We need a tracked, remote-controlled firefighting robot with a big smoke fan that it can lift. Fire brigades want it for tunnels, car parks and warehouses: it goes in first, clears smoke, lays down mist, throws water or foam and shoves debris aside while the crew stays out. If the radio link drops, it has to make itself safe. Expect heat, soot, rubble and standing water. We'd build about 30 a year. It's a premium product, so reliability comes before price, but tooling has to pay back at that volume.

Stowed, it must fit within 3.5 m long, 2.1 m wide and 2.6 m high, and weigh under 4.5 tonnes dry for the plant trailer. The fan should move at least 50,000 m³ of air an hour through itself, rise until its centre is 2.7 m above the ground, and tilt from 5 degrees down to 50 up. From a 10 bar supply we want at least 70 L/s of water in one jet, or 7 L/s of mist, plus foam from premixed solution. It takes DN80 fire hoses, and the water side must stand 16 bar. With the jet open at full height it must stay upright on a 5 degree slope. Driving: 1.5 m/s, 30 kN of pull, 25 kN of push against debris, and a 25 degree ramp with the fan stowed. It should work an eight-hour shift without refuelling or recharging. Brigades tow and lash with 4.75 t shackles and keep 24 V chargers.

We have our own metalworking and plastics shop with machining, welding and paint, and the usual foundries, moulders, and hydraulic and electrical suppliers.

---

## What the loads come to

- **Jet:** Without losses, 10 bar drives water out at 45 m/s. At 80 L/s it pushes back with 80 × 45 = 3.6 kN.
- **Ramp:** with fluids the machine weighs about 4.24 t, or 41.6 kN. A 25 degree ramp takes 41.6 × sin 25° = 17.6 kN, so the 30 kN pull sizes the drive.
- **Tipping:** at full lift the jet acts 3.52 m up and the fan's 0.85 kN thrust 3.07 m up. Together they make 15.3 kN m about the rear idlers with the head level, and 15.8 kN m with it pitched 10° down.

## Main choices

| Question | Chosen | Alternative | Why it loses |
|---|---|---|---|
| Energy | 75 kW diesel with hydraulics | Batteries | 50 kW for 8 h is 400 kWh, about 2.7 t at 0.15 kWh/kg |
| Lifting | Parallelogram arms | Plain arms | The head would tip 61° over the lift, so pitch would need 116° instead of 55° |
| | | Sliding mast | Its slides would carry the jet's moment in soot and grit; pins can be bushed and greased |
| Sideways aim | Turn on the tracks | Turntable | It needs a slewing ring and rotary joints for water and oil |
| Fan drive | Hydraulic motor in the duct, 24 kg | Standard 45 kW induction motor | Well over 100 kg more at the boom's end |
| Sprocket | Raised, 577 mm high | At ground level | The 280 mm hub would hang 102 mm above the ground |

## Tracks for a 30 kN pull

Each side has a 45 cm³ motor with a 30:1 gearbox and spring brake, rated at 3,750 N m. At the belt's 199 mm pitch radius, two give 2 × 3.75 / 0.199 = 37.7 kN. At 73 rpm the machine runs 1.5 m/s.

Peak torque is 5,400 N m. In reverse it loads the front idler with twice the belt pull, 54 kN, so the recoil spring is preloaded to 56 kN. Belts 320 mm wide with 1,425 mm on the ground press with 46 kPa.

## Lifting and pitching the head

The arms are 1,530 mm long and swing from 20° below level to 41° above. That carries the fan's centre from 1.54 to 3.07 m.

Two 63 mm cylinders push with 56 kN each at 180 bar. Their shortest lever, at the bottom, is 289 mm, which gives 32 kN m before friction. Cradle, wet head and arms need about 12 kN m with the arms level (masses estimated); jet and fan add 7 kN m at most. Cheeks beside the arms' walls widen the 30 mm pin's bearing to 36 mm: 56,100 / (30 × 36) = 52 MPa, against 117 MPa on the walls alone.

Two 40 mm cylinders pitch the head over -10° to +60°. Their shortest lever is 193 mm at the top, so they give 8.7 kN m pushing and 5.3 kN m pulling. A wet head of 480 kg with its centre 0.5 m forward (both estimated) needs 2.4 kN m; the jet acts above the pivots and takes 1.1 kN m off that. Holding valves on lift and pitch cylinders act as brakes.

Arms, links and blade share one 40 mm pin, bush and boss. Shims take up the weldments' scatter.

## Air and water through one head

The fan has eight blades and runs at 2,000 rpm straight on a 60 cm³ motor: 215 N m, 45 kW. An estimated 56,000 m³/h leaves the 660 mm outlet at 45.5 m/s. That jet carries 19 kW; the rest covers losses.

Two DN80 inlets on each side feed a riser and a braided hose. The left side serves the water monitor, the right side foam or mist. No bore on the way to the monitor's throat is under 76 mm. About 3 bar is lost at 80 L/s (estimate), so the nozzle is chosen for 7 bar. Mist comes from 320 nozzles at 1.5 L/min, 8 L/s in all.

## Pushing debris

The blade pushes through two pins into the nose. With the blade fully lowered, 25 kN acts about 250 mm below the pins. The blade cylinder, 166 mm from them, holds 38 kN. On its rod side that is 179 bar, and it is rated for 250.

## Pieces and processes at 30 a year

| Pieces | Material | Process and what it asks |
|---|---|---|
| Hull sides, nose, arms, track frames | S355 | Laser and brake, welded; pivot bores finished in line afterwards |
| Floor, hood, brackets | S235 | Laser and brake; threads cut in the thick plates, press-in nuts in the hood |
| Doors, boxes, ducts | DC01 | Laser and brake; barrel rolled, cones spun |
| Sprockets, blade edge | Wear steel 450 HB | Laser; sprocket bore milled |
| Pins / bushes | 42CrMo4 / phosphor bronze | Turned |
| Water pipes, mist ring | Stainless 304 | Sawn, bent or spun, welded |
| Fan hub / blades | 6061-T6 / A356 | Turned / investment cast; blades paired by weight, rotor balanced |
| Cowl, two halves | Flame-retardant polycarbonate | Thermoformed, 5 mm; drafted, with wide screw holes for heat growth |

Engine, pumps, valves, cylinders, belts, wheels, travel drives, nozzles, lamps and cameras are bought.

## Hoses, cables and stopping

Oil hoses and looms run along the arms in hoops and loop up to the head. The water elbows turn in swivels, so the hoses keep hanging as the head pitches.

Two 12 V batteries give 24 V. A charger plugs into a capped socket in the tail, which has its own 20 A fuse; without it the charger would have to be clamped to the batteries inside the hull. The tail button, the radio's stop button or a lost link opens two relays in series. Engine and pumps stop, brakes close and cylinders hold. Springs shut the gun valves in 5 s to limit water hammer; the surge is still to be worked out against 16 bar.

## Assembly and service

1. Weld the hull; pin on the blade; bolt on the track frames.
2. Lower in tanks, valves, batteries, cooler and power pack.
3. Pin on the arms, close the hood, and fit belts, links and risers.
4. Pin on the cradle, then hang the finished head in it.

A roof hatch on wing screws opens over the engine's oil filler and the radiator cap. Tank drains are reached through the floor. Pivots and cylinder eyes have grease nipples.

## Check against the brief

- **Stowed size:** met, 3.17 × 1.86 × 2.33 m of 3.5 × 2.1 × 2.6 m, over nozzle, tow lug and elbow flanges.
- **Dry mass:** met, about 4.0 of 4.5 t.
- **Air:** to be tested; 56,000 m³/h estimated.
- **Fan height and tilt:** met, 3.07 m for 2.7 m, and -10° to +60° for -5° to +50°.
- **Water 70 L/s:** to be tested; the nozzle passes 80 L/s at 7 bar.
- **Mist 7 L/s:** 8 L/s by nozzle rating at 10 bar, 7 L/s at 7.7 bar; to be tested. **Foam:** to be tested.
- **16 bar:** to be tested; gun valves, drain valves and swivels are rated for it.
- **DN80 hoses:** met, by four DN80 couplings. **24 V chargers:** met, up to 20 A, by the tail socket, with the isolator on or off. Its plug comes with the robot, to be fitted to the brigade's charger. **Shackles:** their 22 mm pins fit the four lugs' 32 mm holes; the lugs' welds are to be worked out for 4.75 t.
- **Upright at full lift on 5°:** to be tested. The weight holds an estimated 24.6 kN m on the level against 15.8 at worst. A 5° slope takes off 3.6 kN m per metre of the centre of gravity's height, so that may be 2.4 m at most. The controller stops lift and travel at 6°, where a margin of 1.3 is reckoned to be left.
- **Speed:** met, 1.5 m/s, but only stowed and below 15° of slope; otherwise 0.2 m/s.
- **Pull:** not shown. The drive gives 37.7 kN, but the ground must give a grip of 30 / 41.6 = 0.72, and the tracks are reckoned to slide at 0.71. Grip has to be measured on wet concrete; if it falls short, 0.5 t of ballast, all that the 4.5 t limit leaves, lowers the need to 0.65.
- **Push:** the drive gives it and the cylinder holds it, at 179 of 250 bar, if the valve bank's shock valve is set above that; the blade's welds and pins are to be tested.
- **25° ramp:** the drive has the pull; stability to be tested.
- **Eight hours:** to be tested. 140 L of usable fuel allows 17.5 L/h, about 64 kW throughout.
- **Lost link:** circuit provided; to be tested.
- **Soot, rubble, standing water:** to be tested. The floor clears 200 mm; deeper water enters by its open drain holes and reaches batteries and valves, so the buyer must name a depth.
- **Cost:** not costed, nor whether the tools for cowl and blades pay back at 30 a year; both need quotes.

I accept these trade-offs. There is no rear stabiliser, so slope limits do that job. Aiming sideways drags the water hoses. The engine can't feed full fan and full travel together, so the fan gives way first. Foam and mist share one side. Water runs at 17.6 m/s in the 76 mm bore, which costs pressure. Heat stays open: the plastic cowl depends on 24 cooling nozzles that run only while a hose is charged. The rubber belts need their sprays too, each fed from its own side. So the operating instructions keep the robot out of hot smoke unless a hose is charged on both sides; a heat test before release has to set the limits with and without water, and the buyer must say whether two charged hoses suit every smoke job.

design.py (build123d, millimetres) builds the pieces and their assembly, and ends with product, the parts list, where each made piece names the folder of its shop programs. Its other words: bodies: what moves as one, the first standing still; joins: how the copies of a body hold; joints: a tree, each at 0 in the pose drawn; loops: pins that close a linkage; couples: gears, screws, belts and cables; rolls: how it runs on the floor; cables: drawn only; order: each copy with the way it comes from, and how far; show: about six seconds of the product at work; along: threaded on before the wire is fixed; carries: the load of its use; yearly: how many are made in a year; spec: the ratings, loads, sizes and flows of such a product; drives: what moves each axis; tools: tool points with their payload. Part 1 of 6:

FILE: design.py
"""Tracked firefighting robot with a lifting smoke fan. The nose points to -y, the robot's left is +x."""
from collections import defaultdict
from functools import cache
from math import acos, atan2, cos, degrees, dist, hypot, pi, radians, sin, sqrt, tan

from build123d import *


# Side outlines are lists of (y, z) or (y, z, corner radius).
SIDES = (1, -1)
CLEAR = {3: 3.2, 4: 4.5, 5: 5.5, 6: 6.6, 8: 9, 10: 11, 12: 13.5, 16: 17.5}  # clearance holes
LEAD_IN, BARB = 1, 0.5
EDGE_BREAK = 0.3  # on the cut edges of all sheet and plate, before welding and paint
FIXTURE_D, FIXTURE_RIM = 6.5, 24  # holes that hold a plate while its pilot bore is milled

# Pivots: one size of pin, bush and boss serves arms, links and blade
PIN_D, PIN_PLAY, PIN_COLLAR, PIN_FLOAT = 40, 0.08, 10, 0.5
PIN_PROUD = 5  # each pin is held at one end only and stands out at the other, so it fits its fork at any scatter of the weldment
FORK_GAP, FORK_T = 150, 10
FORK_W = FORK_GAP + 2 * FORK_T
BUSH_D, BUSH_TIGHT, BUSH_L, BUSH_FLANGE_D, BUSH_FLANGE_T = 50, 0.08, 40, 62, 3
BOSS_D, BOSS_L, WELD_PLAY = 80, 135, 0.3
SHIM_T = 4  # packs of 0 to 8 at each bush take up the scatter of the weldments
# Keepers after DIN 15058 stop every pin from turning and sliding. reach: from the floor of the pin's slot to the screws
PIN_KEEPER = dict(length=90, width=32, t=8, pitch=60, reach=19, slot=6)
RAM_KEEPER = dict(length=62, width=24, t=6, pitch=40, reach=14, slot=5)
KEEPER_PLAY = 0.1
GREASE_D, GREASE_DEPTH, GREASE_HOLE_D, NIPPLE_D, NIPPLE_DEPTH = 9, 90, 5, 10, 10  # M10 x 1 grease nipples
GREASE_HOLE_Z = PIN_PROUD - FORK_W / 2
CLEVIS_PIN_D, CLEVIS_GAP, CLEVIS_T, CLEVIS_R = 25, 40, 12, 32
CLEVIS_W = CLEVIS_GAP + 2 * CLEVIS_T
LIFT_PIN_D = 30
EYE_BUSHES, EYE_SPOT = {CLEVIS_PIN_D: (28, 15), LIFT_PIN_D: (34, 30)}, (15, 1.5)  # two ISO 3547 bushes in each cylinder eye, greased through the gap between them

# Hull
HULL_X, HULL_T, HULL_BEND_R = 520, 8, 12
BAY_X = HULL_X - FORK_T
FLOOR_Z, DECK_Z, ROOF_Z, NOSE_Y, TAIL_Y = 200, 760, 1430, -1010, 1290
BAY_Z = FLOOR_Z + HULL_T
NOSE_LINE = [(-915, DECK_Z), (NOSE_Y, 585), (NOSE_Y, 280), (-920, FLOOR_Z)]
TAIL_LINE = [(1180, FLOOR_Z), (TAIL_Y, 320)]
HOOD_LINE = [(520, ROOF_Z), (-30, 1310), (-340, DECK_Z)]
LIP_Y, FLOOR_SEAM_Y, SILL_Z, TAIL_T, HOOD_T, PANEL_T, DOOR_T, PANEL_GAP = -840, -800, 420, 5, 4, 3, 2, 1
TOWER_TOP = [(1015, 1545), (890, 1840, 30), (700, 1840, 30)]
TOWER_X = HULL_X + FORK_GAP / 2
TOWER_BACK_Y, TOWER_FOOT_Z, WEB_T, TAPPED_T = 1005, 890, 6, 8
TOWER_BACK = [(TOWER_BACK_Y, TOWER_FOOT_Z), (TOWER_BACK_Y, 1543), (883, 1828), (820, 1828)]
DOOR = [(-295, 770, 10), (490, 770, 10), (490, 1185, 10), (-65, 1185, 10)]
DOORWAY = [(-235, 805, 20), (455, 805, 20), (455, 1150, 20), (-45, 1150, 20)]
DOOR_SCREWS = [(-262, 787), (-20, 787), (473, 787), (473, 1060), (210, 1168), (-55, 1168)]
VENT_L, VENT_W, VENT_PITCH = 58, 14, (76, 29)
PANEL_W, GRILLE_L, GRILLE_AT, TREAD_L, TREAD_Y, TREAD_T, PANEL_RIM = 900, 570, 300, 470, -598, 5, 26
TAIL_GRILLE_L, TAIL_GRILLE_Z, DASH_Z = 760, 830, 1320
HATCH, HATCH_Y = (560, 550), 995  # over the engine's oil filler and the radiator's cap
DASH_X = {"isolator": 260, "display": 40, "camera": -170, "gas": -290, "alarm": -420, "fuse": 325, "stop": 420}
CHARGE_X, CHARGE_Z = (260, 325), 1385  # the charging socket's fuse and the socket, over the isolator and the feed fuse
CLINCH_D = 8.7  # hole for an M6 self-clinching nut
PANEL_HOLE = 22.3  # IEC 60947 panel hole
CLEAT_L, CLEAT_T, CLEAT_HOLE = 40, 6, 24
SCOOP_X, SCOOP_LINE = 305, [(490, 1535), (-55, 1378), (-190, 1150)]
SCOOP_FLANGE = (60, 530)
POD_X, POD_Y, POD_Z, POD_TOP_Z, POD_SPLAY, POD_SIDE_T = 322, -1075, (604, 718), 746, 22, 8
POD_SENSOR, POD_LAMP = (364, 686), (-1035, 662)
NOSE_LAMP_SCREWS, NOSE_LAMP_SEAT = [(12, s * 28) for s in SIDES], 8
RATING_PLATE, RATING_T, RATING_AT = (125, 66), 1, (312, 536)
TOW_EYES_Y, TOW_Z, TOW_HOLE_D, TOW_R, TOW_L, TOW_T = (-1125, 1335), 380, 32, 45, 235, 20  # for 4.75 t shackles: to tow, to lash down, and to crane under a spreader
BOX_X = HULL_X + FORK_GAP + FORK_T
BOX_W = 226
BOX_LINE = [(597, 1090), (1030, 1190), (1075, 1010), (1075, 440), (900, 390)]
BOX_KNEE, BOX_LIP = (597, 910), 170
SPRAY_X, SPRAY_FROM, SPRAY_SLOPE, SPRAY_L, SPRAY_D, SPRAY_WALL, SPRAY_R = 548, (515, 912), 16, 1290, 14, 2.5, 28
SPRAY_CLIPS, SPRAY_JETS, SPRAY_LEG = (610, 1250), (130, 480, 850, 1200), 80
BRACKET_Z, BRACKET_SCREWS_Z, AERIAL_Y, TAIL_LAMP_Z = 1790, (1465, 1510), 972, 1680
HOSE_PORT, LIFT_PORT, SPRAY_PORT, POD_LEAD = (900, 1130), (730, 990), (640, 918), (-978, 712)
PORT_D = {"Hose": 150, "Lift": 50, "Spray": 24, "Nose": 30, "Lead": 16, "Duct": 52}  # holes for grommets

# Engine bay
CRANK_Z, BELL_Y, BEARER_Z, BEARER_W, BEARER_H, MOUNT_X, MOUNT_H = 590, 200, 360, 130, 80, 290, 50
ENGINE_FEET_Y, COOLER_Y = (340, 860), 1090
CORE_Y, PLENUM_Y, SHROUD_Y, SHROUD_D, COOLING_FAN_Z = 1175, 1115, 1016, 548, 820  # the shroud takes in two thirds of the blades' depth
PUMP_BOLT_R = 190  # SAE 4 bell housing
FUEL_TANK, FUEL_AT, FUEL_PORTS = (860, 384, 480), (0, -642), {"Fuel head": (9, 0), "Filler neck": (-301, 0), "Tank boss": (250, 0)}
OIL_TANK, OIL_AT, OIL_PORTS = (520, 330, 450), (-300, -125), {"Tank head": (15, 0), "Filler neck": (-65, 105), "Tank boss": (-180, 50)}  # it is filled through the right side door
TANK_T, TANK_FOOT_OUT, TANK_PORT_D, DRAIN_AT, SUMP_HOLE_D = 3, 24, 60, (-120, 0), 90
TANK_THREAD, TANK_BOSS_L, TANK_BOSS_RIM = 21, 11, 8  # G1/2 seats of the drain plugs and level senders
BATTERY, BATTERY_AT, BATTERY_POST_X, STRAP_FOOT = (278, 175, 190), (320, -130), 105, 45  # EN 50342-2 case L3
BATTERY_PAD, BATTERY_GAP = (60, 16, 6), 4  # squeezed pads take up the cases' scatter
VALVE_BANK_Y, VALVE_BANK_BOLTS = -150, (170, 340)
SHELF_Y, SHELF_Z, SHELF_W, HULL_SENSOR_AT = 35, 770, 250, (-430, 0)  # 25 clear of the pumps, which rock with the engine
SENSOR_D, SENSOR_H, SENSOR_FOOT, SENSOR_PITCH, SENSOR_PEG_AT, SENSOR_PEG_D = 44, 20, (78, 20, 4), 60, 14, 4  # two screws clock each tilt sensor, and a peg lets it on one way only
BOOM_SWITCH_AT, BOOM_SWITCH_L = (640, 1245), 17  # each arm covers its switch within 5 degrees of its lowest
CASE, CASE_X, CASE_WALL = (560, 220, 110), -60, 4
BOARD, BOARD_X, BOARD_HOLES, BOARD_T, BOARD_LIFT = (160, 110), 165, (148, 98), 1.6, 14
SOCKETS = {"J1": (58, 42), "J2": (36, 42), "J5": (14, 42), "J4": (-13, 42), "J6": (-49, 42), "J3": (-38, -44)}  # supply, stop button, engine, lamps, radio stop, controller
SUCTION_X, SUCTION_Z, SUCTION_RISE, SUCTION_D, SUCTION_WALL = -78, 265, 60, 38, 3  # under the oil's level: 0.6 and 0.7 m/s
PUMP_INLETS = {"gear": (-340, 540), "charge": (70, 475)}
FUEL_PICKUP_GAP = 12  # from the tank's floor: 15 litres are left when the sender reads empty
# The exhaust is 80 mm as far as the grille. At full power it loses 0.5 kPa in the bellows, 2.7 in the silencer and 6.6 in the short tail pipe
TURBO_AT, TURBO_STUB, FLUE_D, FLUE_WALL, FLUE_R = (235, 550, 1030), 90, 80, 1.5, 70
SILENCER, SILENCER_AT, SILENCER_LIFT, SILENCER_LAGGING, SILENCER_STUB, SILENCER_FEET = (150, 270, 330), (370, 45), 20, 6, 45, (184, 150)

# Tail pipe
EXHAUST_AT, EXHAUST_D, EXHAUST_WALL, EXHAUST_Z, EXHAUST_R, EXHAUST_BEND = (388, -172), 50.8, 2, (1030, 1325), 80, 65
EXHAUST_COLLAR_D, EXHAUST_SOCKET = 64, 45

# Undercarriage: wheels are (y, z, radius)
TRACK_X, TRACK_W, TRACK_T, TREAD_H, TRACK_LINKS, CORD_DEPTH = 740, 320, 40, 25, 51, 22
SPROCKET, FRONT_IDLER, REAR_IDLER = (350, 577, 177), (-780, 240, 175), (645, 205, 140)
ROLLERS_Y, ROLLER_R, CARRIER_Y, CARRIER_R, AXLE_D = (-480, -205, 0, 200, 400), 80, -110, 88, 50
SPIGOT_D, SPIGOT_L, SEAT_PLAY, AXLE_FLOAT, AXLE_THREAD_L, AXLE_WASHER = 36, 9, 0.4, 0.4, 36, (50, CLEAR[16], 10)  # each axle's ends lie in seats of its plates
ROLLER_Z = TRACK_T + TREAD_H + ROLLER_R
TEETH, SPROCKET_T, TOOTH_TIP_R, HUB_D, HUB_BOLT_R, HUB_BOLTS = 15, 25, 203, 190, 118, 9
TRAVEL_A_TURN = round(2 * pi * (SPROCKET[2] + CORD_DEPTH))
FRAME_GAP, FRAME_OUT_T, FRAME_IN_T, FRAME_TOP_Z, FRAME_TOP_Y = 220, 12, 12, 370, (-590, 240)
MOTOR_D, MOTOR_BOLT_R, MOTOR_BOLTS, MOTOR_SEAM_Z = 190, 120, 8, 420
OUTRIGGERS_Y, OUTRIGGER_Z, OUTRIGGER, PAD, PAD_BOLTS = (-436, 150, 530), 290, (120, 80, 8), (230, 140, 20), (180, 90)
GUSSET_PITCH, GUSSET_TOP, GUSSET_KNEE, GUSSET_TIP = 324, 610, 440, 36
YOKE_GAP, YOKE_T, YOKE_H, YOKE_L, YOKE_PAD, YOKE_PLAY, RAIL = 152, 10, 100, 190, (22, 20, 200), 1.5, (15, 20, 255)
YOKE_NOSE, YOKE_HEEL, YOKE_BACK_Z, THRUST_T, RAIL_Y = 48, 165, (-8, 115), 25, -698  # the yoke's back passes over the first roller
YOKE_GUIDE_L, YOKE_GUIDE_NOSE, PLUG_WELD_D, PLUG_WELDS_AT = 425, (145, 45), 25, (60, 160, 260)
ADJUSTER_Z, ADJUSTER_L, RECOIL, TAKE_UP, FRAME_WEB_AT = 295, 760, 55, 15, (485, 280)
RECOIL_SPRING_D, RECOIL_WIRE_D, RECOIL_PITCH = 142, 32, 41  # nine working coils
ADJUSTER_PORT, ADJUSTER_PORT_D, ADJUSTER_COVER, ADJUSTER_COVER_SCREWS = (-255, ADJUSTER_Z), 60, (150, 84), [(-56, 0), (56, 0)]

# Boom and cradle
ARM_PIVOT, LINK_RISE, ARM_L, ARM_ANGLE, LIFT_RANGE = (790, 1360), 380, 1530, 22, (-42, 19)
ARM_H, LINK_H, ARM_W, ARM_T, ARM_BEND_R = 150, 130, 100, 8, 20
CRANK_FROM, CRANK_TO, CRANK_OUT, WEB_END, WEB_INSET = 1010, 1160, 105, 170, 6
GUIDES_Y, GUIDE_D, GUIDE_W, GUIDE_H, GUIDE_R, POST_GUIDE = (-300, -900), 8, 75, 66, 16, (88, 270)  # hoops that hold the hoses
LIFT_FOOT, LIFT_EYE = (625, 1045), (-820, -120)
LUG_CHEEK = [(-950, -20, 10), (-950, -88, 10), (-900, -191, 8), (-783, -172, 42), (-660, -80, 20), (-660, -20, 10)]
LUG_W = ARM_W + 2 * FORK_T
POST_X = TOWER_X + CRANK_OUT
POST_W, POST_BOTTOM, POST_SHOULDER, POST_TOP, TRUNNION_Z = 280, -92, 930, 1045, 837
POST_COVERS_Z, POST_COVER, POST_LAMP_Z = (555, 745), (250, 125), 855
POST_EYE, POST_EYE_D = (0, 975), 30  # the cradle is slung by these
BEAM, BEAM_AT = (100, 200, 10), (-84, 58)
BEAM_FRONT = BEAM_AT[0] - BEAM[0] / 2
PITCH_X, PITCH_FOOT, PITCH_EYE, PITCH_RANGE = 510, (-190, 40), (-240, 45), (-10, 60)
FOOT_PLATE, FOOT_BOLTS, CAMERA_Y, CAMERA_Z = (136, 140, 10), (104, 50), -215, 10

# Water risers
RISER_AT, RISER_D, RISER_WALL, STANDPIPE_Z, RISER_L = (BOX_X + BOX_W / 2, 780), 114.3, 6, (730, 1200), 396
FLANGE_D, FLANGE_T, FLANGE_BOLT_R, FLANGE_BOLTS, GASKET_T, GASKET_SQUEEZE = 176, 15, 74, 6, 1.6, 0.4
HOSE_FLANGE_D, HOSE_FLANGE_T, PIPE_FLANGE_T, HOSE_BOLT_R, HOSE_BOLTS, HOSE_BOLT_HOLE = 185, 18, 20, 72.5, 8, 18  # EN 1092-1 DN65 PN16, wherever a bought hose end or swivel is bolted on
INLETS_Z, STUB_D, STUB_WALL, STUB_Y, STAYS_Z = (795, 940), 88.9, 4, (810, 1110), (864, 1060)  # DN80 hose inlets
DRAIN_D, DRAIN_WALL, DRAIN_R, DRAIN_KNEE_Z, DRAIN_RUN, DRAIN_OUT, DRAIN_SOCKET = 22, 1.5, 55, 660, 45, 32, 20  # empties a side's hose, riser and inlets under the rear box
ELBOW_REACH, ELBOW_DROP, ELBOW_SWING, HOSE_D, FERRULE_L = 170, 140, 14, 88, 130
ELBOW_D, SWIVEL_L, SWIVEL_THREAD_L = 104, 56, 20
# No bore from the inlets to the monitor's throat is under 76. At 80 L/s inlets and check valves lose 1.1 bar, hose 1.0, head 0.9 and height 0.2, which leaves the nozzle its 7 of 10 bar
WATER_BORE, THROAT_D, BAFFLE_D = 76, 72, 48

# Head: its origin lies on the duct's axis, under the trunnions
DUCT_DROP, DUCT_R, DUCT_T, DUCT_Y = 130, 400, 3, (-600, 200)
RING_T, INLET_R, GUARD_BOLT_R, OUTLET_R, OUTLET_BOLT_R, RING_BOLTS = 8, 436, 422, 452, 437, 12
GUARD_HUB_R, GUARD_BAR_D, GUARD_WIRE_D, GUARD_PITCH = 80, 8, 3, 13
MOUTH_Y, MOUTH_R, THROAT_R, LIP_R = -1094, 422, 345, 330
MIST_L, MIST_R, MIST_T, JACKET_R, MIST_BACK_T, CONE_T = 155, 398, 6, 416, 6, 2
MIST_ROWS, MIST_JETS, JET_THREAD = (34, 66, 98, 130), 80, 13.2  # G1/4 nozzle seats
POD_R, POD_ENDS, MOTOR_PLATE_T, VANES, VANE_Y, VANE_LIP = 140, (-560, -72), 12, 13, (-480, -170, -110), 38
FAN_PILOT_D, FAN_BOLT_R, FAN_SHAFT_D, KEY = 125, 80, 35, (10, 8, 50)  # ISO 3019-2 four-hole flange 125, DIN 6885 key
FAN_MOTOR_L, FAN_MOTOR_R, FAN_FLANGE_T = 270, 68, 22
OIL_FLANGE, OIL_FLANGE_BOLTS, OIL_PORT_X, OIL_DROPS, OIL_FERRULE = (48, 71, 14), (23.8, 50.8), 28, {1: 55, -1: 120}, (62, 125)  # ISO 6162-2 ports DN19
DOWEL_D, DOWEL_L, DOWEL_SUNK, TRIM_R, TRIM_L, TRIM_DEPTH = 8, 20, 12, 126, 20, 30
FAN_Y, FAN_HUB_L, FAN_FLOOR, FAN_RECESS_D, FAN_CORNER, KEYWAY_DEPTH, BLADES = -45, 120, 60, 224, 5, 3.3, 8
BLADE_FOOT, BLADE_BOLT, BLADE_ROOT_R, TIP_GAP = (104, 138, 18), (12.5, 38), 4, 4
BLADE_SPOT_D, BLADE_SPOT_DEPTH, BLADE_WASHER = 32, 1.5, (30, 13, 6)  # each bolt's 38 kN bear on a flat seat with 67 MPa
BLADE_ROWS = [(130, 115, 58, 14), (270, 230, 45, 11), (400, 270, 33, 8)]  # radius, chord, pitch angle, thickness
CHEEK_X, RIBS_Y, CHEEK_Z, CHEEK_STUD = PITCH_X - CLEVIS_GAP / 2, (-310, 65), (-20, 195), (-60, 40)
INLET_AT, GUN_AT, PIPE_D, PIPE_WALL, PIPE_R, PIPE_DIP, PIPE_END_Y, SADDLE_Y = (-100, 545), (330, 445), 88.9, 4, 140, 15, -620, -570
NIPPLE_L, GUN_VALVE_L, GUN_THREAD_L, GUN_L, FOAM_D = 50, 200, 25, 295, 104
GUN_THREAD = 87.88  # ISO 228 G 3
# The foam gun takes premixed solution by the right-hand hoses. Its jet gives 14 L/s at 10 bar, and draws about 100 L/s of air through the holes under the cowl
FOAM_JET_D, FOAM_SEAT_D, FOAM_SEAT_Z, FOAM_TIGHT, FOAM_COLLAR, FOAM_TUBE_D, FOAM_MOUTH_D = 20, 56, 10, 0.06, 3, 84, 90
AIR_HOLES, AIR_HOLE_D, AIR_HOLE_Z, SPREADER_Z, SPREADER_L, SPREADER_TIGHT = 6, 25, 40, 66, 100, 0.05
SCREEN_Z, SCREEN_T, SCREEN_HOLE_D, SCREEN_PITCH, SCREEN_CLIP = 170, 2, 8, 10, (93.5, 3.15, 3)  # DIN 472: groove diameter, groove width, thickness
COWL_T, COWL_Y, COWL_MOUTH_R, SKIRT_R, SKIRT_RISE, SEAM = 5, (-1085, 250), 425, 562, 4, 0.25
HOOD_RISE, HOOD_SIDE, ROOF_R, ROOF_FLARE, ROOF_AT, SKIRT_Y = 9, [(420, 150), (620, 245), (560, 860)], 675, 10, (-790, 118), -945
SKIRT_CUT, SKIRT_CUT_R = [(-550, 198), (250, 320)], 50
EAR_X, EAR_R, EAR_DRAFT, EAR_HOLE_D, GUN_HOLE_D, BROW_W, BROW_Z = 660, 132, 6, HOSE_FLANGE_D + 9, 160, 116, 500
EAR_SCREWS, SKIRT_SCREW, STANDOFF_D, STANDOFF_THREAD, COWL_HOLE_D = [(-170, 445), (-5, 470)], (-578, 26), 20, 10, 14  # wide holes let the shell grow in the heat
# Each cowl screw is tightened on a steel spacer. Only a rubber pad under the shell presses it to the washer, with under 2 MPa, so it slides
COWL_WASHER, COWL_SPACER, COWL_PAD = (20, 6.4, 1.5), (10, 6.4, 7.5), (20, 10.5, 3)
SEAM_RAIL_W, SEAM_SCREW_X, ROOF_LEGS_Y, ROOF_SCREWS_Y, CHIN_LEG_Y, CHIN_SCREWS = 56, 16, (170, -585), (-535, -315, -95, 125), -565, (35, 295)  # both halves are screwed to a rail under each seam
SKIRT_POST, COWL_DRAIN = (-54, 335), (-85, -22)  # angle round the skirt, and run along it
MOUTH_SEAL_Y, MOUTH_SEAL_SQUEEZE = (2, 14), 0.7
# A hoop and a roof pipe wet the whole cowl from within with 30 L/min. They are fed ahead of both gun valves, so they run whenever a hose is charged, after a stop too
HOOP_SIDES, HOOP_GAP, HOOP_LEG, HOOP_JETS = 8, 100, 70, [(-45, -50), (45, 45)]  # each side's nozzles: their run from its middle and their lean to the rear
ROOF_SPRAY_Y, ROOF_SPRAY_Z, ROOF_JETS_Y = (-620, 190), 730, range(-550, 116, 95)
COOLING_TAP_Y, COOLING_TAP_L, CROSS_ARM, PRESS_SOCKET = -530, 50, 34, 14
HEAD_LAMP_Z, HEAD_LAMP_Y = 487, -1050

# Blade: its origin lies at the foot of the board
BLADE_PIVOT, BLADE_LEAN, BLADE_RANGE, BLADE_W, BLADE_H = (-1065, 260), 13, (-28, 10), 1740, 232
BLADE_TOE, BLADE_TOE_ANGLE, EDGE, BLADE_BEAM, BLADE_BEAM_Z = 85, 30, (10, 85), (100, 160, 6), 115
PUSH_X, PUSH_EYE, PUSH_R, PUSH_T, TILT_FOOT, TILT_EYE = 380, (412, 54), 50, 16, (209, 84), (-1030, 660)
BLADE_END = [(-64, -94, 8), (267, 77, 25), (251, 217, 25), (-26, 266, 22)]
BLADE_SENSOR = (270, 80)
JAW_H, JAW_PLAY, JAW_ROOT_R, JAW_SHOULDER, JAW_BLEND_R = 24, 1, 10, 20, 40  # the jaws of push arms and ram lugs round the beam

# Oil cylinders: bore, rod, tube, closed length, stroke, pin, widths of the foot's and the rod's eye, tube's start and end
LIFT_RAM = dict(bore=63, rod=40, tube=76, closed=569, stroke=365, pin=LIFT_PIN_D, foot=FORK_GAP - 8, eye=ARM_W - 2 * ARM_T - 6, neck=34, end=518)  # closed, it stops the cradle 25 over the deck
PITCH_RAM = dict(bore=40, rod=25, tube=50, closed=668, stroke=305, pin=CLEVIS_PIN_D, foot=CLEVIS_GAP - 4, eye=CLEVIS_GAP - 4, neck=44, end=580)
BLADE_RAM = dict(bore=60, rod=30, tube=70, closed=355, stroke=140, pin=CLEVIS_PIN_D, foot=CLEVIS_GAP - 4, eye=CLEVIS_GAP - 4, neck=52, end=300)

X, Y, Z = Vector(1, 0, 0), Vector(0, 1, 0), Vector(0, 0, 1)
STANDING = (Align.CENTER, Align.CENTER, Align.MIN)
HANGING = (Align.CENTER, Align.CENTER, Align.MAX)


# ---------------------------------------------------------------- drawing helpers
def polar(r, angle, centre=(0, 0)):
    return centre[0] + r * cos(radians(angle)), centre[1] + r * sin(radians(angle))


def circle_of(r, count, start=0, centre=(0, 0)):
    return [polar(r, start + 360 * k / count, centre) for k in range(count)]


def fixture_holes(bore, count, start=0, centre=(0, 0)):
    return circle_of(bore / 2 + FIXTURE_RIM, count, start, centre), FIXTURE_D


def sensor_holes(centre=(0, 0)):
    """A tilt sensor's two threads, and the hole for its peg."""
    return (circle_of(SENSOR_PITCH / 2, 2, 0, centre), 6), ([polar(SENSOR_PEG_AT, 0, centre)], CLEAR[SENSOR_PEG_D])


def corners_of(size, centre=(0, 0)):
    return [(centre[0] + a * size[0] / 2, centre[1] + b * size[1] / 2) for a in SIDES for b in SIDES]


def heading(a, b):
    return degrees(atan2(b[1] - a[1], b[0] - a[0]))


def along(a, b, run, left=0):
    """The point that lies run from a toward b, and left of that line."""
    return polar(left, heading(a, b) + 90, polar(run, heading(a, b), a))


def facing(point, way, x_dir=None):
    """A place whose z points along way."""
    return Location(Plane(origin=point, x_dir=x_dir, z_dir=way))


def outline(points):
    """A face through corners (u, v) or (u, v, radius)."""
    corners, ends, edges = [Vector(p[0], p[1]) for p in points], [], []
    for k, here in enumerate(corners):
        radius = points[k][2] if len(points[k]) > 2 else 0
        back, on = (corners[k - 1] - here).normalized(), (corners[(k + 1) % len(corners)] - here).normalized()
        half = radians(back.get_angle(on)) / 2
        ends.append((here + back * (radius / tan(half)), here + on * (radius / tan(half))))
        if radius:
            edges.append(Edge.make_three_point_arc(ends[k][0], here + (back + on).normalized() * (radius / sin(half) - radius), ends[k][1]))
    edges += [Edge.make_line(ends[k - 1][1], ends[k][0]) for k in range(len(ends)) if (ends[k - 1][1] - ends[k][0]).length > 1e-4]
    face = Face(Wire.combine(edges)[0])
    return face if face.normal_at().Z > 0 else -face


def folded(line, t, r):
    """Section of a sheet with one face on line, its thickness to the left, and bends of inside radius r."""
    face, back = [line[0]], [along(line[0], line[1], 0, t)]
    for a, b, c in zip(line, line[1:], line[2:]):
        turn = (heading(b, c) - heading(a, b) + 180) % 360 - 180
        face.append((*b, r + t * (turn > 0)))
        back.append((*along(b, c, t * tan(radians(turn / 2)), t), r + t * (turn < 0)))
    return outline([*face, line[-1], along(line[-1], line[-2], 0, -t), *back[::-1]])


def holes(points, d):
    """Round holes in the open sketch."""
    with Locations(*[tuple(p[:2]) for p in points]):
        Circle(d / 2, mode=Mode.SUBTRACT)


def vents(points):
    with Locations(*points):
        SlotOverall(VENT_L, VENT_W, mode=Mode.SUBTRACT)


def drill(places, d, depth):
    """Holes in the open part, down from each place."""
    with Locations(*[place * Pos(0, 0, 1) for place in places]):
        Cylinder(d / 2, depth + 1, align=HANGING, mode=Mode.SUBTRACT)


def stud(point, way, d, length, mode=Mode.ADD):
    """A cylinder on the open part, from point along way."""
    with Locations(facing(point, way)):
        Cylinder(d / 2, length, align=STANDING, mode=mode)


def dowel_seats(places, depth):
    """Blind reamed holes in the open part, each with the drill's point under it."""
    r = DOWEL_D / 2
    seat = turned([(0, 1), (r, 1), (r, -depth), (r - 0.15, -depth), (r - 0.15, -depth - 0.5), (0, -depth - 0.5 - 0.6 * r)])
    for place in places:
        add(place * seat, mode=Mode.SUBTRACT)


def block(xs, ys, zs, r=0, mode=Mode.ADD):
    """A box on the open part, with its edges rounded to r."""
    box = Solid.make_box(abs(xs[1] - xs[0]), abs(ys[1] - ys[0]), abs(zs[1] - zs[0]), Plane((min(xs), min(ys), min(zs))))
    add(box.fillet(r, box.edges()) if r else box, mode=mode)


def turned(profile):
    """A piece of revolution about z through (radius, z) corners."""
    with BuildPart() as piece:
        with BuildSketch(Plane.XZ):
            add(outline(profile))
        revolve(axis=Axis.Z)
    return piece.part


def side_plate(points, t, *bores):
    """A plate across x; each bore is (centres, diameter)."""
    with BuildPart() as plate:
        with BuildSketch(Plane.YZ):
            add(outline(points))
            for centres, d in bores:
                holes(centres, d)
        extrude(amount=t / 2, both=True)
    return plate.part


def ring_plate(outer_d, inner_d, t, bolts=(), bolt_d=0):
    with BuildPart() as ring:
        with BuildSketch():
            Circle(outer_d / 2)
            holes([(0, 0)], inner_d)
            if bolts:
                holes(bolts, bolt_d)
        extrude(amount=t)
    return ring.part


def bent_strip(line, t, r, width):
    with BuildPart() as strip:
        with BuildSketch(Plane.YZ):
            add(folded(line, t, r))
        extrude(amount=width / 2, both=True)
    return strip.part


def box_tube(section, length):
    """A rectangular hollow section (width, height, wall) along x."""
    width, height, wall = section
    with BuildPart() as tube:
        with BuildSketch(Plane.YZ):
            RectangleRounded(width, height, 2 * wall)
            RectangleRounded(width - 2 * wall, height - 2 * wall, wall, mode=Mode.SUBTRACT)
        extrude(amount=length / 2, both=True)
    return tube.part


def other_hand(piece):
    with BuildPart() as twin:
        mirror(piece, about=Plane.YZ)
    return twin.part


# ---------------------------------------------------------------- pivots
# The bores of every fork are cut 8 small, and bored in line through both towers, both posts or all the lugs of one axis once the weldment is cold.
def keeper_of(d):
    return PIN_KEEPER if d == PIN_D else RAM_KEEPER


def pin_flat(d):
    """From a pin's axis to the floor of its slot."""
    return d / 2 - keeper_of(d)["slot"]


def keeper_holes(pin, angle, d=PIN_D):
    """The two screws of a keeper that lies toward angle from its pin."""
    size = keeper_of(d)
    return [polar(s * size["pitch"] / 2, angle + 90, polar(pin_flat(d) + size["reach"], angle, pin)) for s in SIDES]


def clevis_holes(pin, which, d=CLEVIS_PIN_D):
    """A lug's bore for a cylinder's pin, and the threads for its keeper."""
    return ([pin], d), (keeper_holes(pin, RAM_KEEPERS[which], d), 8)


def sleeve_profile(outer_d, inner_d, length, c=LEAD_IN):
    r, b = outer_d / 2, inner_d / 2
    return [(b + c, 0), (r - c, 0), (r, c), (r, length - c), (r - c, length), (b + c, length), (b, length - c), (b, c)]


def make_pivot_boss():
    return turned(sleeve_profile(BOSS_D, BUSH_D, BOSS_L))


def make_pivot_bush():
    r, b, f, c = (BUSH_D + BUSH_TIGHT) / 2, (PIN_D + BUSH_TIGHT) / 2, BUSH_FLANGE_D / 2, LEAD_IN  # the bore closes to size as the bush is pressed in
    return turned([(b + c, -BUSH_L), (r - c, -BUSH_L), (r, 2 * c - BUSH_L), (r, 0), (f, 0), (f, BUSH_FLANGE_T), (b + c, BUSH_FLANGE_T), (b, BUSH_FLANGE_T - c), (b, c - BUSH_L)])


def pin_profile(length, d=PIN_D):
    r, c = (d - PIN_PLAY) / 2, LEAD_IN
    return [(0, 0), (r - c, 0), (r, c), (r, length - c), (r - c, length), (0, length)]


def pin_tail(d, grip):
    """Where a pin ends behind its slot."""
    return -grip - keeper_of(d)["t"] - PIN_FLOAT - PIN_COLLAR


def slotted_pin(d, grip):
    """A pin for a fork that is grip wide. Its origin lies in the fork's far face, its keeper's slot on the near one."""
    tail = pin_tail(d, grip)
    with BuildPart() as pin:
        with Locations((0, 0, tail)):
            add(turned(pin_profile(PIN_PROUD - tail, d)))
        block((pin_flat(d), d), (-d, d), (-grip, tail + PIN_COLLAR), mode=Mode.SUBTRACT)
    return pin.part


def make_pivot_pin():
    r, end = (PIN_D - PIN_PLAY) / 2, Pos(0, 0, PIN_PROUD)
    with BuildPart() as pin:
        add(slotted_pin(PIN_D, FORK_W))
        drill([end], NIPPLE_D, NIPPLE_DEPTH)
        drill([end], GREASE_D, GREASE_DEPTH)  # grease way
        drill([facing((0, r, GREASE_HOLE_Z), Y)], GREASE_HOLE_D, r)
    return pin.part


def keeper_plate(size):
    """Its origin lies on the floor of the pin's slot."""
    with BuildPart() as keeper:
        with BuildSketch():
            with Locations((KEEPER_PLAY + size["width"] / 2, 0)):
                RectangleRounded(size["width"], size["length"], 4)
            holes([(size["reach"], s * size["pitch"] / 2) for s in SIDES], CLEAR[8])
        extrude(amount=size["t"])
    return keeper.part


def make_pin_keeper():
    return keeper_plate(PIN_KEEPER)


def make_ram_keeper():
    return keeper_plate(RAM_KEEPER)


def make_ram_foot_pin():
    return slotted_pin(LIFT_PIN_D, FORK_W)


def make_ram_eye_pin():
    return slotted_pin(LIFT_PIN_D, LUG_W)


def make_clevis_pin():
    return slotted_pin(CLEVIS_PIN_D, CLEVIS_W)


# ---------------------------------------------------------------- hull
LINK_PIVOT = (ARM_PIVOT[0], ARM_PIVOT[1] + LINK_RISE)
TOWER_KEEPER = -90
RAM_KEEPERS = {"lift foot": 90, "lift eye": -90, "pitch foot": 0, "pitch eye": 90, "blade foot": 180, "blade eye": heading(NOSE_LINE[1], NOSE_LINE[0]) - 90}  # the way from each pin to its keeper
OUTRIGGER_BOLTS = [p for y in OUTRIGGERS_Y for p in corners_of(PAD_BOLTS, (y, OUTRIGGER_Z))]
SPRAY_CLIP_AT = [polar(run, 180 + SPRAY_SLOPE, SPRAY_FROM) for run in SPRAY_CLIPS]
TANK_FEET = [Pos(x, y, BAY_Z) * Rot(0, 0, 90 if x < 0 else -90) for x, y in corners_of((FUEL_TANK[0] + 2 * TANK_T, 200), (FUEL_AT[0], FUEL_AT[1] + 40))]
TANK_FEET += [Pos(x, y, BAY_Z) * Rot(0, 0, 180 * (y < OIL_AT[1])) for x, y in corners_of((200, OIL_TANK[0] + 2 * TANK_T), OIL_AT)]
TANK_BOLTS = [foot * Pos(0, TANK_FOOT_OUT, CLEAT_T) for foot in TANK_FEET]
STRAP_REACH = BATTERY[1] + BATTERY_GAP + 3 + STRAP_FOOT - 16
FUEL_PLACE, OIL_PLACE = Pos(*FUEL_AT, BAY_Z), Pos(*OIL_AT, BAY_Z) * Rot(0, 0, 90)
OIL_WALL_X = OIL_AT[0] + OIL_TANK[1] / 2
SUCTION_PORTS = [facing((OIL_WALL_X, y, SUCTION_Z), X, Y) for y, _ in PUMP_INLETS.values()]
FRONT_JUNCTION, REAR_JUNCTION = facing((-200, NOSE_Y + HULL_T, 480), Y), facing((-230, TAIL_Y - TAIL_T, DASH_Z + 55), -Y)


def on_slope(a, b, run, lift=0):
    """A place on the sloping face from a to b, with y along it and z out of it."""
    return Pos(0, *along(a, b, run, lift)) * Rot(heading(a, b), 0, 0)


BLADE_PORTS = [on_slope(NOSE_LINE[1], NOSE_LINE[0], 55) * Pos(x, 0, 0) for x in (95, 145)]
LAMP_PORTS = [on_slope(NOSE_LINE[1], NOSE_LINE[0], 100) * Pos(s * 440, 0, 0) for s in SIDES]
SENSOR_PORT = facing((240, NOSE_Y, 370), -Y)  # the blade sensor's lead
RATING_PLACE, RATING_SCREWS = facing((RATING_AT[0], NOSE_Y, RATING_AT[1]), -Y, X), corners_of([size - 12 for size in RATING_PLATE])
TOWER_PORTS = [facing((0, TOWER_BACK_Y, 1400), Y), on_slope(TOWER_BACK[2], TOWER_BACK[1], 140)]  # lamp and aerial leads
GRILLE_PLACE = on_slope(HOOD_LINE[2], HOOD_LINE[1], GRILLE_AT)
TREAD_PLACE = Pos(0, TREAD_Y, DECK_Z)
HATCH_PLACE, HATCH_SCREWS = Pos(0, HATCH_Y, ROOF_Z), corners_of((HATCH[0] - PANEL_RIM, 0.6 * HATCH[1]))
TAIL_GRILLE_PLACE = facing((0, TAIL_Y, TAIL_GRILLE_Z), Y, -X)
HOOD_FIXINGS = [Pos(0, -780, DECK_Z), Pos(0, -420, DECK_Z), on_slope(HOOD_LINE[1], HOOD_LINE[0], 80), Pos(0, 600, ROOF_Z), Pos(0, 1220, ROOF_Z)]
SCOOP_FIXINGS = [on_slope(HOOD_LINE[1], HOOD_LINE[0], run) for run in (70, 460)]
EXHAUST_RUN = (EXHAUST_AT[1] - HOOD_LINE[2][0]) / cos(radians(heading(HOOD_LINE[2], HOOD_LINE[1]))) - GRILLE_AT


def panel_screws(length):
    return [(x * (PANEL_W - PANEL_RIM) / 2, s * (length / 2 - 35)) for x in SIDES for s in (-1, 0, 1)]


HOOD_NUTS = [place * Pos(x, y, 0) for place, screws in ((GRILLE_PLACE, panel_screws(GRILLE_L)), (TREAD_PLACE, panel_screws(TREAD_L)), (HATCH_PLACE, HATCH_SCREWS)) for x, y in screws]


def make_hull_side():
    corner = HULL_BEND_R + HULL_T
    with BuildPart() as side:
        with BuildSketch(Plane.YZ):
            add(outline([*[(*p, corner) for p in NOSE_LINE + TAIL_LINE], (TAIL_Y, ROOF_Z), (TOWER_TOP[0][0], ROOF_Z, 20), *TOWER_TOP, (630, 1490, 40), *[(*p, 10) for p in HOOD_LINE]]))
            add(outline(DOORWAY), mode=Mode.SUBTRACT)
            holes([ARM_PIVOT, LINK_PIVOT], PIN_D)
            holes([LIFT_FOOT], LIFT_PIN_D)
            holes(keeper_holes(ARM_PIVOT, TOWER_KEEPER) + keeper_holes(LINK_PIVOT, TOWER_KEEPER) + keeper_holes(LIFT_FOOT, RAM_KEEPERS["lift foot"], LIFT_PIN_D) + SPRAY_CLIP_AT, 8)
            holes([BOOM_SWITCH_AT], PANEL_HOLE)
            holes(DOOR_SCREWS, 6)
            holes(OUTRIGGER_BOLTS, CLEAR[16])
            holes([SPROCKET], MOTOR_D + 20)
            holes([SPRAY_FROM], SPRAY_D + 2)
            holes([HOSE_PORT], PORT_D["Hose"])
            holes([LIFT_PORT], PORT_D["Lift"])
            holes([SPRAY_PORT], PORT_D["Spray"])
            vents([(y, z) for y in (70, 70 + VENT_PITCH[0]) for z in (715, 715 + VENT_PITCH[1])])
        extrude(amount=FORK_T / 2, both=True)
    return side.part


def make_hull_floor():
    with BuildPart() as floor:
        add(bent_strip([(FLOOR_SEAM_Y, FLOOR_Z), *TAIL_LINE, (TAIL_Y, SILL_Z)], HULL_T, HULL_BEND_R, 2 * BAY_X))
        drill([bolt * Pos(0, 0, -CLEAT_T) for bolt in TANK_BOLTS], 8, HULL_T)
        drill([Pos(x, y, BAY_Z) for x, y in corners_of(VALVE_BANK_BOLTS, (0, VALVE_BANK_Y))], 8, HULL_T)
        drill([Pos(BATTERY_AT[0], BATTERY_AT[1] + s * STRAP_REACH, BAY_Z) for s in SIDES], 8, HULL_T)
        drill([Pos(0, 600, BAY_Z), *(place * Pos(*DRAIN_AT, 0) for place in (FUEL_PLACE, OIL_PLACE))], SUMP_HOLE_D, HULL_T)  # under the drain plugs
    return floor.part


def make_nose_plate():
    with BuildPart() as nose:
        add(bent_strip([(LIP_Y, DECK_Z), *NOSE_LINE, (FLOOR_SEAM_Y, FLOOR_Z)], HULL_T, HULL_BEND_R, 2 * BAY_X))
        drill(LAMP_PORTS + BLADE_PORTS, PORT_D["Nose"], HULL_T)
        drill([SENSOR_PORT], PORT_D["Lead"], HULL_T)
        drill([FRONT_JUNCTION], 5, HULL_T)
        drill([RATING_PLACE * Pos(x, y, 0) for x, y in RATING_SCREWS], 3, HULL_T)
    return nose.part


def make_tail_plate():
    with BuildPart() as tail:
        with BuildSketch(Plane.XZ):
            with Locations((0, (SILL_Z + ROOF_Z) / 2)):
                Rectangle(2 * BAY_X, ROOF_Z - SILL_Z)
            with Locations((0, TAIL_GRILLE_Z)):
                RectangleRounded(PANEL_W - 2 * PANEL_RIM, TAIL_GRILLE_L - 2 * PANEL_RIM, 20, mode=Mode.SUBTRACT)
                holes(panel_screws(TAIL_GRILLE_L), CLINCH_D)
            holes([(x, DASH_Z) for x in DASH_X.values()], PANEL_HOLE)
            holes([(x, CHARGE_Z) for x in CHARGE_X], PANEL_HOLE)
            holes([(s * MOUNT_X, BUFFER_Z) for s in SIDES], CLEAR[8])
        extrude(amount=TAIL_T)
        drill([Pos(0, -TAIL_Y, 0) * REAR_JUNCTION], 5, TAIL_T)
    return tail.part


def make_tower_plate():
    return side_plate([(535, 880, 10), (BOX_KNEE[0] + 18, 880), *[(*p, 8) for p in BOX_LINE[:0:-1]], *TOWER_TOP, (540, 1050, 60)], FORK_T,
                      ([ARM_PIVOT, LINK_PIVOT], PIN_D), ([LIFT_FOOT], LIFT_PIN_D), ([SPRAY_PORT], PORT_D["Spray"]))


def make_tower_back():
    with BuildPart() as web:
        add(bent_strip(TOWER_BACK, TAPPED_T, 10, FORK_GAP))
        drill([facing((0, TOWER_BACK_Y, z), Y) for z in BRACKET_SCREWS_Z], 8, TAPPED_T)
        drill(TOWER_PORTS, PORT_D["Lead"], TAPPED_T)
    return web.part


def make_tower_foot():
    with BuildPart() as foot:
        block((-FORK_GAP / 2, FORK_GAP / 2), (548, TOWER_BACK_Y - TAPPED_T), (0, WEB_T))
        drill([Pos(0, 940, WEB_T)], 20, WEB_T)  # drain
    return foot.part


def make_aerial_bracket():
    back = TOWER_BACK_Y + TAPPED_T
    with BuildPart() as bracket:
        add(bent_strip([(back, 1440), (back, BRACKET_Z), (945, BRACKET_Z)], TAPPED_T, HULL_BEND_R, 130))
        drill([facing((0, back, z), Y) for z in BRACKET_SCREWS_Z], CLEAR[8], TAPPED_T)
        drill([facing((0, back, TAIL_LAMP_Z), Y), Pos(0, AERIAL_Y, BRACKET_Z)], 8, TAPPED_T)
    return bracket.part


def tab(hole_d):
    with BuildPart() as cleat:
        with BuildSketch():
            add(outline([(-CLEAT_L / 2, 0), (CLEAT_L / 2, 0), (CLEAT_L / 2, CLEAT_L, 8), (-CLEAT_L / 2, CLEAT_L, 8)]))
            holes([(0, CLEAT_HOLE)], hole_d)
        extrude(amount=CLEAT_T)
    return cleat.part


def make_cleat():
    return tab(6)


def make_angle_cleat():
    with BuildPart() as cleat:
        add(bent_strip([(CLEAT_L + 5, CLEAT_T), (0, CLEAT_T), (0, -CLEAT_L)], CLEAT_T, 8, 70))
        drill([Pos(0, CLEAT_HOLE, CLEAT_T)], 6, CLEAT_T)
    return cleat.part


def make_tank_foot():
    return tab(CLEAR[8])


def channel(width, depth, t, length):
    return bent_strip([(width / 2, -depth), (width / 2, 0), (-width / 2, 0), (-width / 2, -depth)], t, 1.5 * t, length)


def make_engine_bearer():
    with BuildPart() as bearer:
        add(channel(BEARER_W, BEARER_H, HULL_T, 2 * BAY_X))
        drill([Pos(s * MOUNT_X, 0, 0) for s in SIDES], CLEAR[12], HULL_T)
    return bearer.part


def make_mount_pad():
    return flat_plate(60, 60, 20, ([(0, 0)], 12))


CASE_BOLTS = corners_of((CASE[0] + 28, 140))
SHELF_SCREWS = (2 * (BAY_X - CLEAT_HOLE), 140)
SILENCER_PLACE = Pos(*SILENCER_AT, SHELF_Z)


def make_shelf():
    with BuildPart() as shelf:
        add(channel(SHELF_W, 42, WEB_T, 2 * (BAY_X - PANEL_GAP)))
        drill([Pos(x, y, 0) for x, y in corners_of(SHELF_SCREWS)], 7.5, WEB_T)
        drill([Pos(CASE_X + x, y, 0) for x, y in CASE_BOLTS], 6, WEB_T)
        drill([Pos(x, y - SHELF_Y, 0) for x, y in corners_of(SILENCER_FEET, SILENCER_AT)], 6, WEB_T)
        for centres, d in sensor_holes(HULL_SENSOR_AT):
            drill([Pos(x, y, 0) for x, y in centres], d, WEB_T)
    return shelf.part


def make_blade_lug():
    root = [(y - BLADE_PIVOT[0], z - BLADE_PIVOT[1]) for y, z in (along(*NOSE_LINE[2:], 100), NOSE_LINE[2], along(NOSE_LINE[2], NOSE_LINE[1], 80))]
    return side_plate([*root, (-46, 58, 12), (-46, root[0][1], 35)], FORK_T, ([(0, 0)], PIN_D), (keeper_holes((0, 0), 90), 8))


def make_nose_lug():
    root = [tuple(Vector(*along(NOSE_LINE[1], NOSE_LINE[0], run)) - Vector(*TILT_EYE))[:2] for run in (15, 125)]
    return side_plate([*root, (-CLEVIS_R, CLEVIS_R, CLEVIS_R - 4), (-CLEVIS_R, -14, CLEVIS_R - 4)], CLEVIS_T, *clevis_holes((0, 0), "blade eye"))


def make_tow_lug():
    return side_plate([(-TOW_R, -TOW_R, TOW_R), (TOW_L, -TOW_R, 15), (TOW_L, TOW_R, 15), (-TOW_R, TOW_R, TOW_R)], TOW_T, ([(0, 0)], TOW_HOLE_D))


def make_nose_rib():  # backs the blade cylinder's lugs
    a, b, c = NOSE_LINE[:3]
    return side_plate([along(a, b, 20, HULL_T), along(b, a, 12, -HULL_T), along(b, c, 12, HULL_T), along(c, b, 15, -HULL_T), along(c, b, 15, -45), along(b, c, 25, 100), along(a, b, 20, 45)], CLEVIS_T)


def make_bulkhead():  # ties the hull's sides where the track frames bear
    x, high, snipe = BAY_X, BEARER_Z - BAY_Z, 20
    with BuildPart() as wall:
        with BuildSketch(Plane.XZ):
            add(outline([(snipe - x, 0), (x - snipe, 0), (x, snipe), (x, high), (-x, high), (-x, snipe)]))
        extrude(amount=FORK_T / 2, both=True)
    return wall.part


def nose_y(z):
    """Where the sloping nose lies at height z."""
    (y0, z0), (y1, z1) = NOSE_LINE[:2]
    return y1 + (y0 - y1) * (z - z1) / (z0 - z1)


POD_LINE = [(nose_y(POD_TOP_Z), POD_TOP_Z), (POD_Y, POD_Z[1]), (POD_Y, POD_Z[0]), (nose_y(POD_Z[0]), POD_Z[0])]
POD_FACET_Y = POD_Y + 2 * PANEL_T + 2


@cache
def make_left_lamp_pod():
    knee = (POD_X, POD_FACET_Y)
    with BuildPart() as pod:
        add(bent_strip([along(*POD_LINE[:2], 3), *POD_LINE[1:]], PANEL_T, PANEL_T, 2 * HULL_X))
        with BuildSketch():
            add(outline([(HULL_X - POD_SIDE_T, POD_Y - 5), (HULL_X - POD_SIDE_T, LIP_Y), polar(220, 90 + POD_SPLAY, knee), knee, (POD_X, POD_Y - 5)]))
        extrude(amount=DECK_Z, mode=Mode.INTERSECT)
        drill([facing((POD_SENSOR[0], POD_Y, POD_SENSOR[1]), -Y)], PANEL_HOLE, PANEL_T)
    return pod.part


def make_right_lamp_pod():
    return other_hand(make_left_lamp_pod())


def make_pod_side():
    return side_plate([POD_LINE[0], *[(*p, 2 * PANEL_T) for p in POD_LINE[1:3]], POD_LINE[3]], POD_SIDE_T, ([(POD_LAMP[0] + y, POD_LAMP[1] + z) for y, z in NOSE_LAMP_SCREWS], 6), ([POD_LEAD], PORT_D["Lead"]))


def make_pod_facet():
    top = along(POD_LINE[1], POD_LINE[0], POD_FACET_Y - POD_Y)[1]
    line = [POD_LINE[0], (POD_FACET_Y, top), (POD_FACET_Y, POD_Z[0]), POD_LINE[3]]
    return side_plate([((y - POD_FACET_Y) / cos(radians(POD_SPLAY)), z) for y, z in line], PANEL_T)

def make_hood():
    with BuildPart() as hood:
        add(bent_strip([(TAIL_Y - TAIL_T - PANEL_GAP, ROOF_Z), *HOOD_LINE, (LIP_Y + PANEL_GAP, DECK_Z)], HOOD_T, 6, 2 * (BAY_X - PANEL_GAP)))
        for place, width, length in ((GRILLE_PLACE, PANEL_W, GRILLE_L), (TREAD_PLACE, PANEL_W, TREAD_L), (HATCH_PLACE, *HATCH), (on_slope(HOOD_LINE[1], HOOD_LINE[0], 265), 540, 380)):
            with BuildSketch(Plane(place)):
                RectangleRounded(width - 2 * PANEL_RIM, length - 2 * PANEL_RIM, 12)
            extrude(amount=HOOD_T + 1, both=True, mode=Mode.SUBTRACT)
        drill(HOOD_NUTS, CLINCH_D, HOOD_T + 1)
        drill([place * Pos(s * (BAY_X - CLEAT_HOLE), 0, 0) for place in HOOD_FIXINGS for s in SIDES], 7.5, HOOD_T + 1)
        drill([place * Pos(s * (SCOOP_X - PANEL_T - CLEAT_HOLE), 0, 0) for place in SCOOP_FIXINGS for s in SIDES], CLEAR[6], HOOD_T + 1)
    return hood.part


def slotted_panel(length, rows, row_pitch, t=PANEL_T, pipe=None, opening=None):
    """pipe: where something passes through; opening: the length and width of its hole."""
    slots = [((i - 5) * VENT_PITCH[0], (k - (rows - 1) / 2) * row_pitch) for i in range(11) for k in range(rows)]
    with BuildPart() as panel:
        with BuildSketch():
            RectangleRounded(PANEL_W, length, 8)
            vents([p for p in slots if not pipe or abs(p[0] - pipe[0]) > opening[1] / 2 + 34 or abs(p[1] - pipe[1]) > opening[0] / 2 + 15])
            holes(panel_screws(length), CLEAR[6])
            if pipe:
                with Locations(pipe):
                    SlotOverall(*opening, rotation=90, mode=Mode.SUBTRACT)
        extrude(amount=t)
    return panel.part


def make_front_grille():
    return slotted_panel(GRILLE_L, 17, 31, PANEL_T, (EXHAUST_AT[0], EXHAUST_RUN), (150, EXHAUST_COLLAR_D + 6))


def make_deck_plate():
    return slotted_panel(TREAD_L, 7, 62, TREAD_T, (FUEL_PORTS["Filler neck"][0], FUEL_AT[1] - TREAD_Y), (96, 88))


def make_tail_grille():
    return slotted_panel(TAIL_GRILLE_L, 35, 20)


def screwed_lid(size, t, screws, hole_d):
    with BuildPart() as lid:
        with BuildSketch():
            RectangleRounded(*size, 3 * t)
            holes(screws, hole_d)
        extrude(amount=t)
    return lid.part


def make_service_hatch():
    return screwed_lid(HATCH, DOOR_T, HATCH_SCREWS, CLEAR[6])


def make_rating_plate():
    return screwed_lid(RATING_PLATE, RATING_T, RATING_SCREWS, CLEAR[3] + 0.2)


def make_side_door():
    with BuildPart() as door:
        with BuildSketch(Plane.YZ):
            add(outline(DOOR))
            holes(DOOR_SCREWS, CLEAR[6])
            vents([(70 + i * VENT_PITCH[0] + 8 * k, 820 + k * VENT_PITCH[1]) for i in range(5) for k in range(5 + (i + 1) // 2)])
        extrude(amount=DOOR_T / 2, both=True)
    return door.part


SCOOP_LIP = along(HOOD_LINE[2], HOOD_LINE[1], 400, PANEL_T + PANEL_GAP)


def make_scoop_top():
    return bent_strip([*SCOOP_LINE, along(SCOOP_LIP, SCOOP_LINE[2], 2)], PANEL_T, 6, 2 * (SCOOP_X - PANEL_T))


def make_scoop_side():
    brow = along(HOOD_LINE[1], HOOD_LINE[0], -6)
    return side_plate([SCOOP_LINE[0], *[(*p, 6 + PANEL_T) for p in SCOOP_LINE[1:]], SCOOP_LIP, brow, HOOD_LINE[0], (800, ROOF_Z), (800, ROOF_Z + 55, 10)], PANEL_T)


def make_scoop_flange():
    return flat_plate(*SCOOP_FLANGE, PANEL_T)


def make_box_wrap():
    with BuildPart() as wrap:
        add(bent_strip([*BOX_LINE[::-1], (BOX_LINE[0][0], BOX_LINE[0][1] - BOX_LIP)], PANEL_T, 5, BOX_W))
        drill([on_slope(*BOX_LINE[:2], (RISER_AT[1] - BOX_LINE[0][0]) / cos(radians(heading(*BOX_LINE[:2]))))], RISER_D + 6, PANEL_T + 1)
        drill([facing((0, BOX_LINE[2][0], z), Y) for z in INLETS_Z], STUB_D + WELD_PLAY, PANEL_T)
        drill(GUARD_SCREWS, CLINCH_D, PANEL_T)
        drill([DRAIN_PORT], DRAIN_D + WELD_PLAY, PANEL_T)
    return wrap.part


GUARD_SCREW_X = BOX_W / 2 - CLEAT_HOLE
GUARD_SCREWS = [facing((s * GUARD_SCREW_X, BOX_KNEE[0], z), -Y) for s in SIDES for z in (1045, 938)]
GUARD_LINE = [(BOX_KNEE[0] - PANEL_T, 1072), (BOX_KNEE[0] - PANEL_T, BOX_KNEE[1]), (BOX_LINE[4][0] - 2 * PANEL_T - 2, BOX_LINE[4][1] + 4)]
GUARD_FIXING = on_slope(GUARD_LINE[2], GUARD_LINE[1], 90)
COVER_CLEATS = [(BOX_LINE[1], BOX_LINE[0], 380), (BOX_LINE[1], BOX_LINE[0], 60), (BOX_LINE[3], BOX_LINE[2], 530), (BOX_LINE[3], BOX_LINE[2], 310), (BOX_LINE[3], BOX_LINE[2], 110), (BOX_LINE[4], BOX_LINE[3], 50)]


def make_box_guard():
    with BuildPart() as guard:
        add(bent_strip(GUARD_LINE, PANEL_T, 5, BOX_W - PANEL_GAP))
        drill([place * Pos(0, 0, PANEL_T) for place in GUARD_SCREWS], CLEAR[6], PANEL_T)
        drill([GUARD_FIXING * Pos(s * GUARD_SCREW_X, 0, 0) for s in SIDES], CLEAR[6], PANEL_T + 1)
    return guard.part


def make_box_cover():
    return side_plate([(*p, 8) for p in (*BOX_LINE, BOX_KNEE)], PANEL_T, ([along(*cleat, PANEL_T + CLEAT_HOLE) for cleat in COVER_CLEATS], CLEAR[6]))


def tank_trough(size):
    length, width, height = size
    with BuildPart() as trough:
        add(bent_strip([(-width / 2, 0), (width / 2, 0), (width / 2, height)], TANK_T, TANK_T + 1, length))
        drill([Pos(*DRAIN_AT, TANK_T)], TANK_PORT_D + WELD_PLAY, TANK_T)
    return trough.part


def tank_end(size):
    _, width, height = size
    r = 2 * TANK_T + 1
    return side_plate([(-width / 2, height + TANK_T, r), (-width / 2, 0), (width / 2, 0, r), (width / 2, height + TANK_T)], TANK_T)


def tank_lid(size, ports):
    length, width, height = size
    with BuildPart() as lid:
        add(bent_strip([(width / 2, TANK_T), (-width / 2, TANK_T), (-width / 2, TANK_T - height)], TANK_T, TANK_T + 1, length))
        drill([Pos(x, y, TANK_T) for x, y in ports.values()], TANK_PORT_D + WELD_PLAY, TANK_T)
    return lid.part


def make_fuel_trough():  # 155 litres
    return tank_trough(FUEL_TANK)


def make_fuel_tank_end():
    return tank_end(FUEL_TANK)


def make_fuel_tank_top():
    return tank_lid(FUEL_TANK, FUEL_PORTS)


def make_oil_trough():  # 75 litres
    return tank_trough(OIL_TANK)


def make_oil_tank_end():
    return tank_end(OIL_TANK)


def make_oil_tank_top():
    with BuildPart() as lid:
        add(tank_lid(OIL_TANK, OIL_PORTS))
        drill([(OIL_PLACE * Pos(0, 0, OIL_TANK[2])).inverse() * port for port in SUCTION_PORTS], SUCTION_D + WELD_PLAY, TANK_T)
    return lid.part


def make_battery_strap():
    y, h = BATTERY[1] + BATTERY_GAP, BATTERY[2] + BATTERY_GAP
    with BuildPart() as strap:
        add(bent_strip([(-y - STRAP_FOOT, 0), (-y, 0), (-y, h), (y, h), (y, 0), (y + STRAP_FOOT, 0)], PANEL_T, PANEL_T + 1, 90))
        drill([Pos(0, s * STRAP_REACH, PANEL_T) for s in SIDES], CLEAR[8], PANEL_T)
    return strap.part


def make_battery_stop():
    return side_plate([(-150, 0), (150, 0), (150, 20, 8), (-150, 20, 8)], WEB_T)


def bent_pipe(corners, d, wall, r):
    """A pipe through corners, with bends of centre-line radius r."""
    with BuildPart() as pipe:
        with BuildLine() as path:
            FilletPolyline(*corners, radius=r)
        with BuildSketch(Plane(origin=corners[0], z_dir=Vector(corners[1]) - Vector(corners[0]))):
            Circle(d / 2)
            if wall:
                Circle(d / 2 - wall, mode=Mode.SUBTRACT)
        sweep(path=path.wire())
    return pipe.part


EXHAUST_RISE = EXHAUST_Z[1] - EXHAUST_Z[0] + EXHAUST_R * tan(radians(EXHAUST_BEND / 2))
EXHAUST_LINE = [(0, 0, 0), (0, 0, EXHAUST_RISE), (0, *polar(95, 90 - EXHAUST_BEND, (0, EXHAUST_RISE)))]
SPRAY_LINE = [(-SPRAY_LEG, 0, 0), (0, 0, 0), (0, SPRAY_L, 0)]
SPRAY_JET_PLACES = [facing((SPRAY_D / 2, run, 0), X) for run in SPRAY_JETS]


def make_exhaust_pipe():
    return bent_pipe(EXHAUST_LINE, EXHAUST_D, EXHAUST_WALL, EXHAUST_R)


def make_spray_pipe():
    with BuildPart() as pipe:
        add(bent_pipe(SPRAY_LINE, SPRAY_D, SPRAY_WALL, SPRAY_R))
        drill(SPRAY_JET_PLACES, 6, SPRAY_D / 2)
    return pipe.part
